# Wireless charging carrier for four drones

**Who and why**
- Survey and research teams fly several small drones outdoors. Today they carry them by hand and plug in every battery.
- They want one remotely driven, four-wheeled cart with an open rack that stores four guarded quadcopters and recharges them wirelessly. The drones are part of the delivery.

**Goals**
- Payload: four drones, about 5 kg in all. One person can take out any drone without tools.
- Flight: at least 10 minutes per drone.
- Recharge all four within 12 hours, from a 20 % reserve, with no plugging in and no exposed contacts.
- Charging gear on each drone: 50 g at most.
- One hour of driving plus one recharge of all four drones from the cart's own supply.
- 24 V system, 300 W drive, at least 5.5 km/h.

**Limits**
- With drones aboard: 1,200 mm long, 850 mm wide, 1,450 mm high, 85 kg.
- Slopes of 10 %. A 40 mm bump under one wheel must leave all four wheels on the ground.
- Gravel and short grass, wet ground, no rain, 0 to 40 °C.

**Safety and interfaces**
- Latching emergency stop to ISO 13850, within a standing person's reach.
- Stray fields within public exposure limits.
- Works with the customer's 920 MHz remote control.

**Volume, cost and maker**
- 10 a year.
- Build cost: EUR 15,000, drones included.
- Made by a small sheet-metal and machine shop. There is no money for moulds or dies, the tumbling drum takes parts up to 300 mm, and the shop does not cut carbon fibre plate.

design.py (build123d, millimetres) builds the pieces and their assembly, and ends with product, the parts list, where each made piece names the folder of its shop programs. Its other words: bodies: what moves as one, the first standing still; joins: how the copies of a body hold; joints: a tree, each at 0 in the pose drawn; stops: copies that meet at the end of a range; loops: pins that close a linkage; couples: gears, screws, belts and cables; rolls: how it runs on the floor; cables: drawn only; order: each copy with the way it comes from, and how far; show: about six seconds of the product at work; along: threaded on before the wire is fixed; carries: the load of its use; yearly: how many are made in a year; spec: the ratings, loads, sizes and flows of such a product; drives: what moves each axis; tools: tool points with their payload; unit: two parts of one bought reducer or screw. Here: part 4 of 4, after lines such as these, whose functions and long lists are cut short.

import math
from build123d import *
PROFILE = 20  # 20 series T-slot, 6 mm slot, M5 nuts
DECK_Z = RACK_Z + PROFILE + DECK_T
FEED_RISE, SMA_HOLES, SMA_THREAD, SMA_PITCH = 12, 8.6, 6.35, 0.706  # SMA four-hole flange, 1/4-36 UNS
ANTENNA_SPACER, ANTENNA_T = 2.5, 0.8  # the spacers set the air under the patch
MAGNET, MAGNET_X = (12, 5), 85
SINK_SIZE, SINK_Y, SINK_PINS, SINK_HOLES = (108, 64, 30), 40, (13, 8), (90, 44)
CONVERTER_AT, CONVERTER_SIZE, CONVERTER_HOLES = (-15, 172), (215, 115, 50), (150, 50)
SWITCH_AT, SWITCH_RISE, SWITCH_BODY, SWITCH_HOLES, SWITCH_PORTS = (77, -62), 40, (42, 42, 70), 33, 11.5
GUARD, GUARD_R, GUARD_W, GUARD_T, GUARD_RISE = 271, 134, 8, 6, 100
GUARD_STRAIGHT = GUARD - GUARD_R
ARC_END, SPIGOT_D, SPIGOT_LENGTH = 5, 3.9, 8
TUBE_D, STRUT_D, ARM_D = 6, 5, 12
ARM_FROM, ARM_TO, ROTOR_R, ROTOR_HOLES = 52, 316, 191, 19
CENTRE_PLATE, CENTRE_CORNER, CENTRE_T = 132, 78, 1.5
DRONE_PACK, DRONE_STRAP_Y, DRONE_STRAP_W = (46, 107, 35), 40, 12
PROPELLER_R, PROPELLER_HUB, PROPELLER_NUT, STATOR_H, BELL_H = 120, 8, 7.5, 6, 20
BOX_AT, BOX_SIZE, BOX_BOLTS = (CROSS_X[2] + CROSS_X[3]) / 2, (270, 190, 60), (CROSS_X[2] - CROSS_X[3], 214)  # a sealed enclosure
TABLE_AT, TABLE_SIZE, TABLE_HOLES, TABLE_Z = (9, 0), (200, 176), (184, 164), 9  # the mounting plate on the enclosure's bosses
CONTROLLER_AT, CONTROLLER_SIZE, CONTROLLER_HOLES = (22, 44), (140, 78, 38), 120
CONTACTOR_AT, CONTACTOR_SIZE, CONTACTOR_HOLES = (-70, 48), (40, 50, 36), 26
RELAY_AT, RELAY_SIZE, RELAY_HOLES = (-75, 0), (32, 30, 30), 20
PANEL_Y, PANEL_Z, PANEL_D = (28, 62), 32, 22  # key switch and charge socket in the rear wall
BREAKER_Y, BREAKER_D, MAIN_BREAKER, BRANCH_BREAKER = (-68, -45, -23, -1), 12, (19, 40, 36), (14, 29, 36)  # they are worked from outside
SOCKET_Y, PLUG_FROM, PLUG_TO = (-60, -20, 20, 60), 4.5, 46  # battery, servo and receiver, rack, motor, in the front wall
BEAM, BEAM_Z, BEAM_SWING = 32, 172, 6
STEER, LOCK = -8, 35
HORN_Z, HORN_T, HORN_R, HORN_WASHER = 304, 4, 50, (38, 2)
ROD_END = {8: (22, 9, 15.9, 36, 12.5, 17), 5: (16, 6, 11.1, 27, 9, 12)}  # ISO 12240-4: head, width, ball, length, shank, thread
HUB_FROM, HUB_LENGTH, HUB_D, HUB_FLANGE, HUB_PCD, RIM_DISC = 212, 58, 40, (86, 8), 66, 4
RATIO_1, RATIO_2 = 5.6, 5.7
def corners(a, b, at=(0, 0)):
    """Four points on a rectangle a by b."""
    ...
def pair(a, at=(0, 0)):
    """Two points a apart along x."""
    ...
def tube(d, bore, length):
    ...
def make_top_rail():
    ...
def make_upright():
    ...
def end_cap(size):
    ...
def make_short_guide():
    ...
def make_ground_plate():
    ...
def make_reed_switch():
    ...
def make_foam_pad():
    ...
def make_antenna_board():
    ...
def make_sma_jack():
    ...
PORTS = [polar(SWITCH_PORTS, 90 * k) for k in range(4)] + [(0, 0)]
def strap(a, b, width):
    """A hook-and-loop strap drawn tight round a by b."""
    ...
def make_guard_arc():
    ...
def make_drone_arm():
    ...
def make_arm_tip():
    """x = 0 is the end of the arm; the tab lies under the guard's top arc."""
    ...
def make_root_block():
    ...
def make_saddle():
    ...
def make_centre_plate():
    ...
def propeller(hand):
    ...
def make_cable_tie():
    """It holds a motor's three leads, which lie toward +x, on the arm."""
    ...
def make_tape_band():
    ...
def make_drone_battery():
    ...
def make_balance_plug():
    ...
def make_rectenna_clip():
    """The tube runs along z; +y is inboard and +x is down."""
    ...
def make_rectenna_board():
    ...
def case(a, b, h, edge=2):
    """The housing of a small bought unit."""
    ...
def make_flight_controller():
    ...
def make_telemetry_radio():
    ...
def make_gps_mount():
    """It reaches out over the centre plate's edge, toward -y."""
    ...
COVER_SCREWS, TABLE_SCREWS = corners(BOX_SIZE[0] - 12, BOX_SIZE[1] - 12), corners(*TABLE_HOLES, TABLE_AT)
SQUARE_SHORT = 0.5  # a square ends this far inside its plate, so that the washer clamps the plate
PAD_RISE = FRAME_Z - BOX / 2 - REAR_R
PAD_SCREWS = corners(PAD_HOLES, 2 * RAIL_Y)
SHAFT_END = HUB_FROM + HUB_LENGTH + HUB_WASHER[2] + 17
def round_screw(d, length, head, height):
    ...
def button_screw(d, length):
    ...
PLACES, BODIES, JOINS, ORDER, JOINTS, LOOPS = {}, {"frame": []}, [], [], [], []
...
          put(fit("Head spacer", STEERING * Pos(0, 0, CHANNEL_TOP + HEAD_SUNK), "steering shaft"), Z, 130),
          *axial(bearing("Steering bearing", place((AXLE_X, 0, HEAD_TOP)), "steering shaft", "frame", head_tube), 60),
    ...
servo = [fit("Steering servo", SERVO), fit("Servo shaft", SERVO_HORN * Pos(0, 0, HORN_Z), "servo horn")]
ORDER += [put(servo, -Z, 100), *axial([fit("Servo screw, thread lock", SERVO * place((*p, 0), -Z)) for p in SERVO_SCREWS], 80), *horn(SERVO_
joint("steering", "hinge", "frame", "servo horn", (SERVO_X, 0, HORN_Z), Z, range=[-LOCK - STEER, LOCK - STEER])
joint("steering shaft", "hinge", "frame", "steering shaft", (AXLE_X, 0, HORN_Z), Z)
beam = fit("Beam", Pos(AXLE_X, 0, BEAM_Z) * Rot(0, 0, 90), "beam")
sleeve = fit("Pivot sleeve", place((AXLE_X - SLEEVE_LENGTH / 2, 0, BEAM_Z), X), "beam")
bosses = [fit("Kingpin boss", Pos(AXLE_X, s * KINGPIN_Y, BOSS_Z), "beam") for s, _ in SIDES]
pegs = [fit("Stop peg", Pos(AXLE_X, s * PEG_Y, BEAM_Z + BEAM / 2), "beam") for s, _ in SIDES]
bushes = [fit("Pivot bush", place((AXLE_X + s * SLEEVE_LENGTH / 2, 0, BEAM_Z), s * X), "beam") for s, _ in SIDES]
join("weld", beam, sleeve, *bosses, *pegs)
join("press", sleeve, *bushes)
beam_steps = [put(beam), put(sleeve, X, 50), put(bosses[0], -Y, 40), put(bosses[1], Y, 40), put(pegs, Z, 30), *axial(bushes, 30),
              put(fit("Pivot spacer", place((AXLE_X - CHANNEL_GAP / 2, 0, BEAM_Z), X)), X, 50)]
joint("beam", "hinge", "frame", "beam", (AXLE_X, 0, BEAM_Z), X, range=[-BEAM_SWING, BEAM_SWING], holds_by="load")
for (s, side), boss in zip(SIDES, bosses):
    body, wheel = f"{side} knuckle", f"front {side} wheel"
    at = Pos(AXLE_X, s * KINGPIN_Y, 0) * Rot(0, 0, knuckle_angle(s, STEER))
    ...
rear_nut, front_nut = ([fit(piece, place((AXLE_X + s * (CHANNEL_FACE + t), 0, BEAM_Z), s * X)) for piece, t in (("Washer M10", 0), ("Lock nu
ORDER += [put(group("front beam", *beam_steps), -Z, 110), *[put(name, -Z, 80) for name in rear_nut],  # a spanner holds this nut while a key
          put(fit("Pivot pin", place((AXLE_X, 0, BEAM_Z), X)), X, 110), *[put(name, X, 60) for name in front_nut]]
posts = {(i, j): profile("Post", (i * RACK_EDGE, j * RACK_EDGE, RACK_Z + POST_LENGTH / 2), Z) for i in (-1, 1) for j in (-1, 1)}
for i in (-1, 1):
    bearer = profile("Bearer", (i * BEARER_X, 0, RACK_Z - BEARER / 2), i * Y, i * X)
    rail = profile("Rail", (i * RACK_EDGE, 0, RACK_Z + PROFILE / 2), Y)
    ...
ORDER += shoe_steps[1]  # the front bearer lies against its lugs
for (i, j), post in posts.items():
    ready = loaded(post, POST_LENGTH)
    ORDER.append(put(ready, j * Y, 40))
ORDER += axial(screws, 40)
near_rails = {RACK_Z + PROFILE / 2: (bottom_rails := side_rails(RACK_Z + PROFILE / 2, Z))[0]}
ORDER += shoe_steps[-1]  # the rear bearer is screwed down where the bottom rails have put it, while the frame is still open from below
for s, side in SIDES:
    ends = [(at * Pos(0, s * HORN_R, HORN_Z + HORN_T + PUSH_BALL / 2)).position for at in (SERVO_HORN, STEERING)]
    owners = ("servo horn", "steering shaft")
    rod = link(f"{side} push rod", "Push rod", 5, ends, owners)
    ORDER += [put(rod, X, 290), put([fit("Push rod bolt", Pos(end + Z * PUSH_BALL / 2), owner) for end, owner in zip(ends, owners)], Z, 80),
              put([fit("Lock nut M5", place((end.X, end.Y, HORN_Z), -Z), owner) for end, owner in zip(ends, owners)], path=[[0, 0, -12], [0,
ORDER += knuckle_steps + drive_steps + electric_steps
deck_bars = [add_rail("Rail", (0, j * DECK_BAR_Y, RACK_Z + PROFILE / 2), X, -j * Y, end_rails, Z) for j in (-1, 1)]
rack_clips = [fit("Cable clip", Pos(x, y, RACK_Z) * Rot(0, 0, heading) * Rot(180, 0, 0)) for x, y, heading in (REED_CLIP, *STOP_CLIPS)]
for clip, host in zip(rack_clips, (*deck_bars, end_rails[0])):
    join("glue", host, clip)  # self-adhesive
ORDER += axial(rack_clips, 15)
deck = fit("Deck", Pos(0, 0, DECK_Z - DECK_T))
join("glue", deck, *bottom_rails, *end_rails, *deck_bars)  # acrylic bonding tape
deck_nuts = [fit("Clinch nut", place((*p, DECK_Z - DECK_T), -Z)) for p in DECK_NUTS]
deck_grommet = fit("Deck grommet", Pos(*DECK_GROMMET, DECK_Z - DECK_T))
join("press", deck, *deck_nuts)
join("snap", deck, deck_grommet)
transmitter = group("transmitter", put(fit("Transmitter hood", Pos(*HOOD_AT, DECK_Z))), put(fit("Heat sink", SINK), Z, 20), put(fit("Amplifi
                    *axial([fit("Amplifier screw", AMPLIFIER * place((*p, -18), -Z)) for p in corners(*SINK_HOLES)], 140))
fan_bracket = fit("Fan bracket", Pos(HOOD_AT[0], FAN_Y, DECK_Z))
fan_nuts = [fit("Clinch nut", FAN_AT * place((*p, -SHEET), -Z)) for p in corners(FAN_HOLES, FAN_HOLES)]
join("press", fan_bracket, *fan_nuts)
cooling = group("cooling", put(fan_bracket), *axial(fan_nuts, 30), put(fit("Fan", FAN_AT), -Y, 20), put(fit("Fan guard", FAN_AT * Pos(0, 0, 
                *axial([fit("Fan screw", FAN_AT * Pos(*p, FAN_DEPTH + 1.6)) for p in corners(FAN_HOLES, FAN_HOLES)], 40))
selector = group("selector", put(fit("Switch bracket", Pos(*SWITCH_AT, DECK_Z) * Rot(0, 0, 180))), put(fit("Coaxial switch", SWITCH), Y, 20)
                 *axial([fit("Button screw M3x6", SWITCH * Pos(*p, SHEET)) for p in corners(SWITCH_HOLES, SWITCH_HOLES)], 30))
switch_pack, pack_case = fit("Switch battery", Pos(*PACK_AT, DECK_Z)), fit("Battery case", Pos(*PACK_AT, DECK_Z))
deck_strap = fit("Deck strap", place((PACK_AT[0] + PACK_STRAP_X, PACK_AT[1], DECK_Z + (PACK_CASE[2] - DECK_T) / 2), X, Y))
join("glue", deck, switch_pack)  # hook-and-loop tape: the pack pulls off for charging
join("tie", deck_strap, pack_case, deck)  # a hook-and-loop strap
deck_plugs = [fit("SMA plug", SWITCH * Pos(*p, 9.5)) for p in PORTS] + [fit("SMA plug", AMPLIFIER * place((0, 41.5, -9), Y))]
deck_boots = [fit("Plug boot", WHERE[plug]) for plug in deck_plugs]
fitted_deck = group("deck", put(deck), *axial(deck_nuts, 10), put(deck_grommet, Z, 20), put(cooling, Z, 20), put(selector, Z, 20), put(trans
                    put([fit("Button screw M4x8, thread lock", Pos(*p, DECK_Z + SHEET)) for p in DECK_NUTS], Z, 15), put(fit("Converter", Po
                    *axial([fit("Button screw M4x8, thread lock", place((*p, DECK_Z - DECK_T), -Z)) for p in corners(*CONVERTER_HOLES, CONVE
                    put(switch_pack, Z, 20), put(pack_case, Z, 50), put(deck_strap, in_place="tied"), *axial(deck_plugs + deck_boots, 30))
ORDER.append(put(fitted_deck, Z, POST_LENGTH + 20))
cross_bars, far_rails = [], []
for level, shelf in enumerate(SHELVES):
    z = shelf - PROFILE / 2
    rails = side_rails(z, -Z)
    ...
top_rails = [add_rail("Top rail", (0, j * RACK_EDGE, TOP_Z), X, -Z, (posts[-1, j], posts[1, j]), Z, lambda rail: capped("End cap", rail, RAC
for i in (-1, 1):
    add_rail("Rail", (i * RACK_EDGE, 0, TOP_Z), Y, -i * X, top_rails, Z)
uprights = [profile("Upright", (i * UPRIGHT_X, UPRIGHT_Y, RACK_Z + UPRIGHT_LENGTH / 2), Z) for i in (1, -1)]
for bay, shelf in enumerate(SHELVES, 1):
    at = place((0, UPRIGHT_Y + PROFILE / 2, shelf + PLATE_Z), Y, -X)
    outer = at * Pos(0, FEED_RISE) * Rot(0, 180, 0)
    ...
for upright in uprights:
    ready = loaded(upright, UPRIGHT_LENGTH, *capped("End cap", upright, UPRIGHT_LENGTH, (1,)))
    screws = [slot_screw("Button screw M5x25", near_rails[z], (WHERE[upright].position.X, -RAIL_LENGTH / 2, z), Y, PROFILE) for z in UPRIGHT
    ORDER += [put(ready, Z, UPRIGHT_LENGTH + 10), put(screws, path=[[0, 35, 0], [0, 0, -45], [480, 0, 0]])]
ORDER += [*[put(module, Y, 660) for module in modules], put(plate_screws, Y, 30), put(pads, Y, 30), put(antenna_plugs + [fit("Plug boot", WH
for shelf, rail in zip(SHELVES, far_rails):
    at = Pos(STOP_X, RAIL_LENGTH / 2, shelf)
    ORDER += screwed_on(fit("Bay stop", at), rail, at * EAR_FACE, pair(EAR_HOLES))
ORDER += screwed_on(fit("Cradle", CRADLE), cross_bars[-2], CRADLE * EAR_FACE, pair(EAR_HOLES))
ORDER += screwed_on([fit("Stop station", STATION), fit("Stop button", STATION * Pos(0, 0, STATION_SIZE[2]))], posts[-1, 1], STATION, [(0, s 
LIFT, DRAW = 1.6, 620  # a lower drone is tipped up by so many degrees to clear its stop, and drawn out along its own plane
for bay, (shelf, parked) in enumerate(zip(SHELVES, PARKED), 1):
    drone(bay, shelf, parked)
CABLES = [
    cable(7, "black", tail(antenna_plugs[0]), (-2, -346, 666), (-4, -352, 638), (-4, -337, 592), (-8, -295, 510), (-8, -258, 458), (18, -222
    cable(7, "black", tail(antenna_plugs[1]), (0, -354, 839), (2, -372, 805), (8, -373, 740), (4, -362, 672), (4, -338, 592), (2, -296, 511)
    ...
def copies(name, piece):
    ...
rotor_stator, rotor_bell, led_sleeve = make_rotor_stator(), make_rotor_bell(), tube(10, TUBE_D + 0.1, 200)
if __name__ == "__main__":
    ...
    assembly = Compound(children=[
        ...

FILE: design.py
        *copies("Short guide", make_short_guide()),  # Short guide
        *copies("Top rail", make_top_rail()),  # Top rail
        *copies("End cap", end_cap(PROFILE)),  # End cap
        *copies("Upright", make_upright()),  # Upright
        *copies("Ground plate", make_ground_plate()),  # Ground plate
        *copies("SMA jack", make_sma_jack()),  # SMA jack
        *copies("Antenna board", make_antenna_board()),  # Antenna board
        *copies("Flange screw", round_screw(2, 4, 4, 1.6)),  # Flange screw
        *copies("Antenna spacer", tube(6, 3.2, ANTENNA_SPACER)),  # Antenna spacer
        *copies("Foam pad", make_foam_pad()),  # Foam pad
        *copies("Reed switch", make_reed_switch()),  # Reed switch
        *copies("Button screw M5x25", button_screw(5, 25)),  # Button screw M5x25
        *copies("Guard arc", make_guard_arc()),  # Guard arc
        *copies("Guard tube", tube(TUBE_D, TUBE_D - 2, 2 * (GUARD_STRAIGHT - ARC_END))),  # Guard tube
        *copies("LED sleeve", led_sleeve),  # LED sleeve
        *copies("Dark LED sleeve", led_sleeve),  # Dark LED sleeve
        *copies("Tape band", make_tape_band()),  # Tape band
        *copies("Rectenna clip", make_rectenna_clip()),  # Rectenna clip
        *copies("Rectenna board", make_rectenna_board()),  # Rectenna board
        *copies("Rectenna screw", round_screw(2.2, 6.5, 4.2, 1.8)),  # Rectenna screw
        *copies("Magnet", tube(MAGNET[0], 0, MAGNET[1])),  # Magnet
        *copies("Centre plate", make_centre_plate()),  # Centre plate
        *copies("Bright centre plate", make_centre_plate()),  # Bright centre plate
        *copies("Speed controller", case(60, 60, 13)),  # Speed controller
        *copies("Drone battery", make_drone_battery()),  # Drone battery
        *copies("Balance plug", make_balance_plug()),  # Balance plug
        *copies("Drone strap", strap(DRONE_PACK[0], DRONE_PACK[2] + CENTRE_T, DRONE_STRAP_W)),  # Drone strap
        *copies("Drone arm", make_drone_arm()),  # Drone arm
        *copies("Arm tip", make_arm_tip()),  # Arm tip
        *copies("Cable tie", make_cable_tie()),  # Cable tie
        *copies("Root block", make_root_block()),  # Root block
        *copies("Guard strut", tube(STRUT_D, 0, GUARD_RISE + GUARD_T)),  # Guard strut
        *copies("Rotor stator", rotor_stator),  # Rotor stator
        *copies("Rotor bell", rotor_bell),  # Rotor bell
        *copies("Saddle", make_saddle()),  # Saddle
        *copies("Rotor screw", button_screw(3, 20)),  # Rotor screw
        *copies("Right propeller", propeller(1)),  # Right propeller
        *copies("Left propeller", propeller(-1)),  # Left propeller
        *copies("Silver rotor stator", rotor_stator),  # Silver rotor stator
        *copies("Silver rotor bell", rotor_bell),  # Silver rotor bell
        *copies("Flight controller", make_flight_controller()),  # Flight controller
        *copies("Drone receiver", case(24, 44, 14)),  # Drone receiver
        *copies("Telemetry radio", make_telemetry_radio()),  # Telemetry radio
        *copies("GPS mount", make_gps_mount()),  # GPS mount
        *copies("GPS receiver", case(40, 40, 13, 5)),  # GPS receiver
    ])


def made(material, finish, name):
    return {"folder": name.removeprefix("Bright ").lower().replace(" ", "_"), "material": material, "finish": finish}


def thread(male, d, pitch, start, end):
    return {"male": male, "d": d, "pitch": pitch, "from": point(start), "to": point(end)}


def tapped(d, pitch, z0, z1, at=((0, 0),), male=False):
    return [thread(male, d, pitch, (x, y, z0), (x, y, z1)) for x, y in at]


def bought(what, finish, material, grams, threads=(), **more):
    return {"bought": what, "finish": finish, "material": material, "grams": grams, **({"threads": threads} if threads else {}), **more}


MADE = {
    ("aluminium 6063-T6", "aluminium"): ["Post", "Rail", "Top rail", "Upright", "Bearer"],
    ("aluminium 5052-H32", "aluminium"): ["Long guide", "Short guide", "Ground plate", "Transmitter hood", "Fan bracket", "Switch bracket", "Mounting plate"],
    ("aluminium 5052-H32", "white paint"): ["Deck"],
    ("aluminium 6061-T6", "#d98a1f anodised aluminium"): ["Guard arc"],
    ("aluminium 6061-T6", "aluminium"): ["Root block", "Saddle"],
    ("phenolic laminate", "#26272a plastic"): ["Centre plate"],
    ("phenolic laminate", "#cfd2d2 plastic"): ["Bright centre plate"],
    ("PA12", "black plastic"): ["Arm tip", "Rectenna clip", "GPS mount"],
    ("PA12", "#c4c6c8 plastic"): ["Bay stop", "Cradle"],
    ("foam", "#4a4846 foam"): ["Foam pad"],
    ("FR4", "#1d7f86 plastic"): ["Antenna board", "Rectenna board"],  # the low-loss grade of glass laminate, permittivity 3.55
    ("FR4", "green plastic"): ["Control board"],
    ("mild steel S235", "black paint"): ["Side member", "Front cross member", "Rear cross member", "Rear post", "Crush tube", "Nose tube", "Nose post", "Shoe", "Bearer lug", "Nose bracket", "Nose cheek", "Head tube", "Head stub",
                                         "Anti tip strut", "Servo plate", "Battery tray", "Battery clamp", "Beam", "Kingpin boss", "Pivot sleeve", "Stop peg"],
    ("structural steel S355", "zinc steel"): ["Kingpin", "Stub axle", "Knuckle arm", "Steering lever", "Rear hub"],
    ("mild steel S235", "zinc steel"): ["Horn washer"],
    ("stainless steel 304", "stainless steel"): ["Horn"],
    ("alloy steel 42CrMo4", "zinc steel"): ["Steering shaft", "Pivot pin", "Pivot spacer"],
    ("free-cutting steel 11SMnPb30", "zinc steel"): ["Kingpin spacer", "Kingpin collar", "Head spacer", "Lever spacer", "Wheel spacer", "Wheel collar", "Push rod"],
    ("free-cutting steel 11SMnPb30", "blackened steel"): ["Tie rod"],  # zinc with a black passivation
}
STANDARD = {  # those named so come with a locking patch; all other screws without a lock nut get liquid thread lock
    "Cap screw M5x10": "ISO4762 M5x10", "Cap screw M5x50": "ISO4762 M5x50", "Button screw M5x8, thread lock": "ISO7380 M5x8", "Button screw M5x25": "ISO7380 M5x25", "Button screw M4x8, thread lock": "ISO7380 M4x8",
    "Button screw M3x6": "ISO7380 M3x6", "Rotor screw": "ISO7380 M3x20", "Fan screw": "ISO7380 M4x30", "Amplifier screw": "ISO4762 M4x25", "Flange screw": "ISO7045 M2x4", "Rectenna screw": "TAPPING 2.2x6.5",
    "Horn screw, thread lock": "ISO7045 M6x16", "Servo horn screw, thread lock": "ISO7380 M6x16", "Servo screw, thread lock": "ISO4762 M5x10",
    "Tie rod bolt": "ISO4762 M8x35", "Push rod bolt": "ISO4762 M5x25", "Frame bolt": "ISO4017 M8x45", "Wheel bolt, thread lock": "ISO4017 M8x12",
    "Lock nut M5": "ISO7040 M5", "Lock nut M8": "ISO7040 M8", "Lock nut M10": "ISO7040 M10", "Hub nut": "ISO7040 M12", "Jam nut M5": "ISO4035 M5", "Jam nut M8": "ISO4035 M8",
    "Cover screw": "ISO7380 M4x12", "Anti tip bolt": "ISO4017 M8x70", "Magnet": "MAGNET 12x5", "Washer M5": "ISO7089 M5", "Washer M10": "ISO7089 M10", "Clinch nut": "CLINCH M4", "Standoff": "STANDOFF M3x8",
}
TRANSAXLE = "scooter transaxle: sealed 32:1 gearbox with differential, brushed motor 24 V 300 W 3000 rpm with suppression capacitors, spring brake 1 N m, Hall encoder"
SERVO_UNIT = "sealed giant servo 24 V 15 N m with metal gears, an overload clutch that slips at 28 N m, and a potentiometer on its output"
STEERING_BEARING, KINGPIN_BEARING, HUB_BEARING = "flanged ball bearing F6802-2RS 15 x 24 x 5", "flanged ball bearing F6002-2RS 15 x 32 x 9", "BEARING 6201-2RS"
ROTOR, DRONE_BATTERY = "brushless outrunner motor 2212 22.2 V 150 W", "lithium-ion battery 22.2 V 2.2 Ah with protection, balancer, an on/off button for its output, and a keyed charging lead with a 10 k thermistor"
STOP_STATION, COVER_UNIT = "sealed emergency stop station for profiles, with a latching 40 mm button, 24 V 5 A", "die-cast cover 270 x 190 with its cord gasket"
TIP_UNIT, SMA_PLUG, BOOT_UNIT = "anti-tip wheel 75 x 24 on a steel sleeve", "SMA crimp plug for 7 mm cable, with heat-shrink boot", "sealing boot with nut M12 x 1"
CONTACTS = {"Power": "2 x 40 A and 5 signal contacts", "Signal": "2 x 10 A and 17 signal contacts"}
REAR_WHEEL, FRONT_WHEEL = "pneumatic wheel 145/70-6, knobbly, on a steel rim", "pneumatic scooter wheel 3.00-4, grey, on a spoked alloy rim"
CARBON, BLACK = "#232427 plastic", "black plastic"
PANEL_THREAD = tapped(PANEL_D, 1.5, 0, -12, male=True)
STATOR_THREADS, BELL_THREAD = tapped(3, 0.5, 0, 4.5, pair(ROTOR_HOLES)), tapped(5, 0.8, STATOR_H + BELL_H + PROPELLER_HUB + PROPELLER_NUT, STATOR_H + BELL_H + 4, male=True)
BOUGHT = {
    "Corner bracket": bought("die-cast corner bracket 28 x 28 x 20 with slot tabs, for 20 series profile", "aluminium", "aluminium A380", 14),
    "Slot nut": bought("T-slot nut M5 with a sprung ball, for a 6 mm slot", "zinc steel", "steel", 2.6, tapped(5, 0.8, -0.3, -4.3)),
    "End cap": bought("end cap for 20 x 20 profile", BLACK, "PA6", 1.5), "Bearer cap": bought("end cap for 40 x 40 profile", BLACK, "PA6", 5),
    "Nose plug": bought("ribbed tube plug 25 for a 4 mm wall", BLACK, "LDPE", 3), "Stub plug": bought("ribbed tube plug 28", BLACK, "LDPE", 4),
    "Frame plug": bought("ribbed plug for 30 x 30 tube", BLACK, "LDPE", 5), "Cable clip": bought("self-adhesive cable clip 12 x 8", BLACK, "PA6", 1),
    "Bearer washer": bought("thick washer 5.3 x 15 x 5", "zinc steel", "steel", 6),
    "Hub washer": bought("hardened washer DIN 6340 M12, 13 x 35 x 5", "zinc steel", "steel C45", 33), "Large washer M8": bought("washer ISO 7093 M8, 8.4 x 24 x 2", "zinc steel", "steel", 6),
    "Anti tip wheel": bought(TIP_UNIT, BLACK, "PA6", 75), "Anti tip sleeve": bought(TIP_UNIT, "zinc steel", "steel", 12),
    "Deck grommet": bought("rubber grommet for a 28 mm hole in 2 mm", "black rubber", "rubber EPDM", 3),
    "Transaxle case": bought(TRANSAXLE, "aluminium", "aluminium A380", 2400, [thread(False, 8, 1.25, (x, -PAD_RISE, z), (x, 20 - PAD_RISE, z)) for x, z in PAD_SCREWS]),
    "Differential": bought(TRANSAXLE, "steel", "steel", 1100), "Countershaft": bought(TRANSAXLE, "steel", "steel", 500),
    "Half shaft": bought(TRANSAXLE, "steel", "steel", 720, tapped(12, 1.75, SHAFT_END, HUB_FROM + HUB_LENGTH - 2, male=True)),
    "Drive motor stator": bought(TRANSAXLE, "black paint", "steel", 1900), "Drive motor rotor": bought(TRANSAXLE, "copper", "steel", 1400), "Drive brake": bought(TRANSAXLE, BLACK, "steel", 650),
    "Key": bought("parallel key DIN 6885 A 6 x 6 x 36", "steel", "steel C45", 10),
    "Rear rim": bought(REAR_WHEEL, "#b4b7bb paint", "steel", 1100), "Rear tyre": bought(REAR_WHEEL, "#232325 rubber", "rubber NR", 2300), "Rear valve": bought(REAR_WHEEL, "#3a3835 rubber", "rubber EPDM", 8),
    "Front rim": bought(FRONT_WHEEL, "#55555a paint", "aluminium A380", 500, inside="black paint"), "Front tyre": bought(FRONT_WHEEL, "#98958f rubber", "rubber NR", 850),
    "Steering bearing inner ring": bought(STEERING_BEARING, "steel", "bearing steel 100Cr6", 3), "Steering bearing outer ring": bought(STEERING_BEARING, "steel", "bearing steel 100Cr6", 5),
    "Kingpin bearing inner ring": bought(KINGPIN_BEARING, "steel", "bearing steel 100Cr6", 10), "Kingpin bearing outer ring": bought(KINGPIN_BEARING, "blackened steel", "bearing steel 100Cr6", 22),
    "Wheel bearing inner ring": bought(HUB_BEARING, "steel", "bearing steel 100Cr6", 12), "Wheel bearing outer ring": bought(HUB_BEARING, "steel", "bearing steel 100Cr6", 25),
    "Pivot bush": bought("flanged sintered bronze bush 15 x 19 x 16", "bronze", "sintered bronze", 14),
    **{f"Rod end M{d}": bought(f"rod end ISO 12240-4, female M{d}, with spacer collars", "zinc steel", "steel", grams, [thread(False, d, pitch, (ROD_END[d][3], 0, 0), (ROD_END[d][3] - ROD_END[d][5], 0, 0))]) for d, pitch, grams in ((8, 1.25, 36), (5, 0.8, 14))},
    **{f"Rod ball M{d}": bought(f"rod end ISO 12240-4, female M{d}, with spacer collars", "steel", "bearing steel 100Cr6", grams) for d, grams in ((8, 10), (5, 4))},
    "Steering servo": bought(SERVO_UNIT, "black paint", "aluminium A380", 850), "Servo shaft": bought(SERVO_UNIT, "steel", "steel", 80, tapped(6, 1, HORN_T - SQUARE_SHORT, -12)),
    "Battery": bought("sealed lithium iron phosphate battery 25.6 V 75 Ah with 60 A protection, fuse, balancer and thermistor", "#34363a plastic", "ABS", 15000),
    "Battery pad": bought("self-adhesive foam strip 30 x 10, cut to 283", "black foam", "foam", 11), "Tray pad": bought("self-adhesive foam strip 15 x 10, cut to 170", "black foam", "foam", 3),
    "Control box": bought("die-cast enclosure 270 x 190 x 60, IP66, with lugs and a membrane vent, drilled", "#4b4c50 paint", "aluminium A380", 900,
                          tapped(4, 0.7, TABLE_Z, TABLE_Z - 7.5, TABLE_SCREWS) + tapped(4, 0.7, BOX_SIZE[2], BOX_SIZE[2] - 12, COVER_SCREWS)),
    "Control cover": bought(COVER_UNIT, "#4b4c50 paint", "aluminium A380", 540), "Cover gasket": bought(COVER_UNIT, "black rubber", "silicone", 3),
    "Motor controller": bought("brushed scooter motor controller 24 V 45 A with brake output, ramps and a reverse speed limit", "black paint", "aluminium A380", 340, tapped(4, 0.7, 0, 8, pair(CONTROLLER_HOLES))),
    "Contactor": bought("contactor 24 V 60 A with a 2 A auxiliary make contact", BLACK, "PBT-GF30", 130, tapped(4, 0.7, 0, 8, pair(CONTACTOR_HOLES))),
    "Transmitter relay": bought("relay 24 V 20 A", BLACK, "PBT-GF30", 40, tapped(4, 0.7, 0, 8, pair(RELAY_HOLES))),
    "Main breaker": bought("toggle circuit breaker 32 V 40 A, a resettable fuse and isolator", BLACK, "PBT-GF30", 65, tapped(BREAKER_D, 1, 10, 0, male=True)),
    **{f"{name} breaker": bought(f"push-button circuit breaker 32 V {amps} A, a resettable fuse", BLACK, "PBT-GF30", 18, tapped(BREAKER_D, 1, 10, 0, male=True))
       for name, amps in (("Control", 3), ("Servo", 7.5), ("Transmitter", 10))},
    "Breaker nut": bought(BOOT_UNIT, "nickel", "brass", 4, tapped(BREAKER_D, 1, 0, 6)), "Breaker boot": bought(BOOT_UNIT, "black rubber", "silicone", 1),
    **{f"{kind} socket": bought(f"sealed keyed panel socket 22 mm, {contacts}", BLACK, "PA6", 25, PANEL_THREAD + tapped(20, 1, 14, 4, male=True)) for kind, contacts in CONTACTS.items()},
    **{f"{kind} plug": bought(f"sealed keyed cable plug with a coupling ring, {contacts}", BLACK, "PA6", 35, tapped(20, 1, PLUG_FROM, 14)) for kind, contacts in CONTACTS.items()},
    "Stop station": bought(STOP_STATION, "yellow plastic", "PC", 70), "Stop button": bought(STOP_STATION, "red plastic", "PA6", 50),
    "Reed switch": bought("sealed reed switch, normally open, 5 V 0.5 A, with flange", BLACK, "PBT-GF30", 3),
    "Main switch": bought("sealed key switch 22 mm, 24 V 5 A", BLACK, "PA6", 50, PANEL_THREAD),
    "Charge socket": bought("sealed and fused three-pin charging socket 22 mm, 29 V 10 A, with inhibit pin and flap", BLACK, "PA6", 25, PANEL_THREAD),
    "Panel nut": bought("panel nut M22 x 1.5", BLACK, "PA6", 3, tapped(PANEL_D, 1.5, 0, 5)),
    "Radio receiver": bought("sealed 920 MHz control receiver 5 V with chip aerial", BLACK, "ABS", 20),
    "Amplifier": bought("2.45 GHz 50 W amplifier module 28 V with synthesiser, isolator and a reflection detector that latches it off at 15% reflected", "aluminium", "aluminium 6061-T6", 850, [thread(True, SMA_THREAD, SMA_PITCH, (0, 41.5, -9), (0, 33, -9))]),
    "Heat sink": bought("cross-cut heat sink 108 x 64 x 30", "aluminium", "aluminium 6063-T6", 275, tapped(4, 0.7, 0, 7.5, corners(*SINK_HOLES))),
    "Fan": bought("fan 120 x 25, 28 V 3 W", BLACK, "PBT-GF30", 150), "Fan guard": bought("wire fan guard 120", "chrome", "steel", 40),
    "Converter": bought("DC converter 24 V to 28 V 200 W", "#4b4c50 paint", "aluminium 5052-H32", 900, tapped(4, 0.7, 0, 8, corners(*CONVERTER_HOLES))),
    "Coaxial switch": bought("one-to-four coaxial switch, SMA, 100 W, 24 V coils", "#3f4044 paint", "aluminium 6061-T6", 200, tapped(3, 0.5, 0, -7, corners(SWITCH_HOLES, SWITCH_HOLES)) + tapped(SMA_THREAD, SMA_PITCH, 9.5, 2, PORTS, True)),
    "SMA jack": bought("SMA jack with four-hole flange", "gold", "brass", 4, tapped(SMA_THREAD, SMA_PITCH, 9.5, 3, male=True)),
    "SMA plug": bought(SMA_PLUG, "gold", "brass", 6, tapped(SMA_THREAD, SMA_PITCH, -4.5, 0)), "Plug boot": bought(SMA_PLUG, BLACK, "PVC", 0.5),
    "Antenna spacer": bought("aluminium spacer 3.2 x 6 x 2.5", "aluminium", "aluminium 6061-T6", 0.1),
    "Switch battery": bought("lithium polymer pack 22.2 V 2.6 Ah with protection and thermistor", "#3b3e44 plastic", "PET", 400), "Battery case": bought("clear pack cover 136 x 64 x 42", "clear", "PC", 55),
    "Deck strap": bought("hook-and-loop strap 25 mm", "black fabric", "fabric", 8, flexible=True), "Drone strap": bought("hook-and-loop strap 12 mm", "black fabric", "fabric", 3, flexible=True),
    "Guard tube": bought("carbon fibre tube 6 x 4, cut to 264", CARBON, "carbon fibre", 6.5), "Guard strut": bought("carbon fibre rod 5, cut to 106", "#3a3b3f plastic", "carbon fibre", 3.2),
    "Drone arm": bought("carbon fibre tube 12 x 10, cut to 264 and drilled", CARBON, "carbon fibre", 14), "LED sleeve": bought("LED strip 22.2 V 2 W in a PVC sleeve, 200 long", "#d9d7d2 plastic", "PVC", 8),
    "Dark LED sleeve": bought("LED strip 22.2 V 2 W in a smoked PVC sleeve, 200 long", "#4a4b50 plastic", "PVC", 8),
    "Cable tie": bought("cable tie 2.5 mm", BLACK, "PA6", 0.2, flexible=True), "Tape band": bought("insulating tape 8 mm, two turns", BLACK, "PVC", 0.1, flexible=True),
    "Rotor stator": bought(ROTOR, "gold", "aluminium 6061-T6", 32, STATOR_THREADS), "Rotor bell": bought(ROTOR, "black paint", "steel", 24, BELL_THREAD),
    "Silver rotor stator": bought(ROTOR + ", silver", "aluminium", "aluminium 6061-T6", 32, STATOR_THREADS), "Silver rotor bell": bought(ROTOR + ", silver", "aluminium", "steel", 24, BELL_THREAD),
    "Right propeller": bought("propeller 9.4 x 5, right hand", "#e4e8f2 plastic", "PA6-GF30", 12), "Left propeller": bought("propeller 9.4 x 5, left hand", "#e4e8f2 plastic", "PA6-GF30", 12),
    "Speed controller": bought("four-in-one speed controller 6S 20 A with 5 V outlet, stabiliser and receiver", BLACK, "FR4", 50),
    "Drone battery": bought(DRONE_BATTERY, "#1c1d24 plastic", "PET", 350), "Balance plug": bought(DRONE_BATTERY, "white plastic", "PA6", 1),
    "Flight controller": bought("flight controller 5 V", "#2c2d30 plastic", "ABS", 38), "Drone receiver": bought("control receiver 5 V", "#2c2d30 plastic", "ABS", 15),
    "Telemetry radio": bought("920 MHz telemetry radio 5 V with whip aerial", BLACK, "ABS", 22), "GPS receiver": bought("GPS receiver with compass 5 V", "#2c2d30 plastic", "ABS", 17),
}
SPIN = {f"rotor 4{k}": 2160 * way for k, way in zip("abcd", (1, -1, 1, -1))}

product = {
    "name": "Wheeled drone carrier robot with wireless charging rack",
    "yearly": 10,
    "pieces": {**{name: made(*look, name) for look, names in MADE.items() for name in names}, **{name: {"bought": what} for name, what in STANDARD.items()}, **BOUGHT},
    "bodies": BODIES,
    "joins": JOINS,
    "joints": JOINTS,
    "loops": LOOPS,
    "stops": [{"joint": "beam", "at": s * BEAM_SWING, "between": [stop, channel]} for (s, _), stop in zip(SIDES, pegs)],
    "couples": [*[{"follows": f"rear {side} wheel", "drive": "drive", "ratio": 1, "between": [shaft, "Differential-1"], "unit": True} for (_, side), shaft in zip(SIDES, transaxle[-2:])],
                {"follows": "countershaft", "drive": "drive", "ratio": -RATIO_2, "between": ["Countershaft-1", "Differential-1"], "unit": True},
                {"follows": "drive rotor", "drive": "countershaft", "ratio": -RATIO_1, "between": ["Drive motor rotor-1", "Countershaft-1"], "unit": True}],
    # The motor controller is set to half speed in reverse, 0.87 m/s, and to ramps of 1.5 m/s2; the anti-tip wheels catch what is left.
    # The control board's firmware, which is not written here, must halve the speed at full lock and cut the transmitter before it switches bays.
    "drives": [{"joint": "drive", "by": ["Drive motor stator-1", "Drive motor rotor-1"], "rated": 25, "peak": 60, "speed": 560, "brake": True},
               {"joint": "steering", "by": servo, "rated": 15, "peak": 25, "speed": 60, "brake": False}],
    "tools": [{"on": deck, "at": [0, 0, DECK_Z], "payload_kg": 5}],  # the payload is the four drones, which lie on the shelves
    "rolls": {"along": [1, 0, 0], "wheels": [[f"{end.lower()} {side} wheel", f"{end} tyre-{k}"] for end in ("Rear", "Front") for k, (_, side) in enumerate(SIDES, 1)], "driven_by": "rear right wheel"},
    "cables": CABLES,
    "order": ORDER,
    "show": [*[{"move": {"steering": angle - STEER, "beam": 0}, "seconds": seconds} for angle, seconds in ((LOCK, 0.8), (-LOCK, 1.2), (0, 0.6))], {"move": {"drive": 200}, "seconds": 1.5},
             *[{"move": {f"drone 2.{how}": value}, "seconds": seconds} for how, value, seconds in (("turn", LIFT, 0.2), ("slide", 380, 0.7), ("slide", 0, 0.7), ("turn", 0, 0.2))],
             {"move": {"drone 4": 280, **SPIN}, "seconds": 1.5, "steady": True}],
    "carries": [{"on": cross_bars[2 * k:2 * k + 2], "newtons": 15} for k in range(4)],
    "spec": {"grams": 80000,
             "volts": 24, "watts": 300, "run_hours": 1, "use": "vehicle, outdoor"},
}
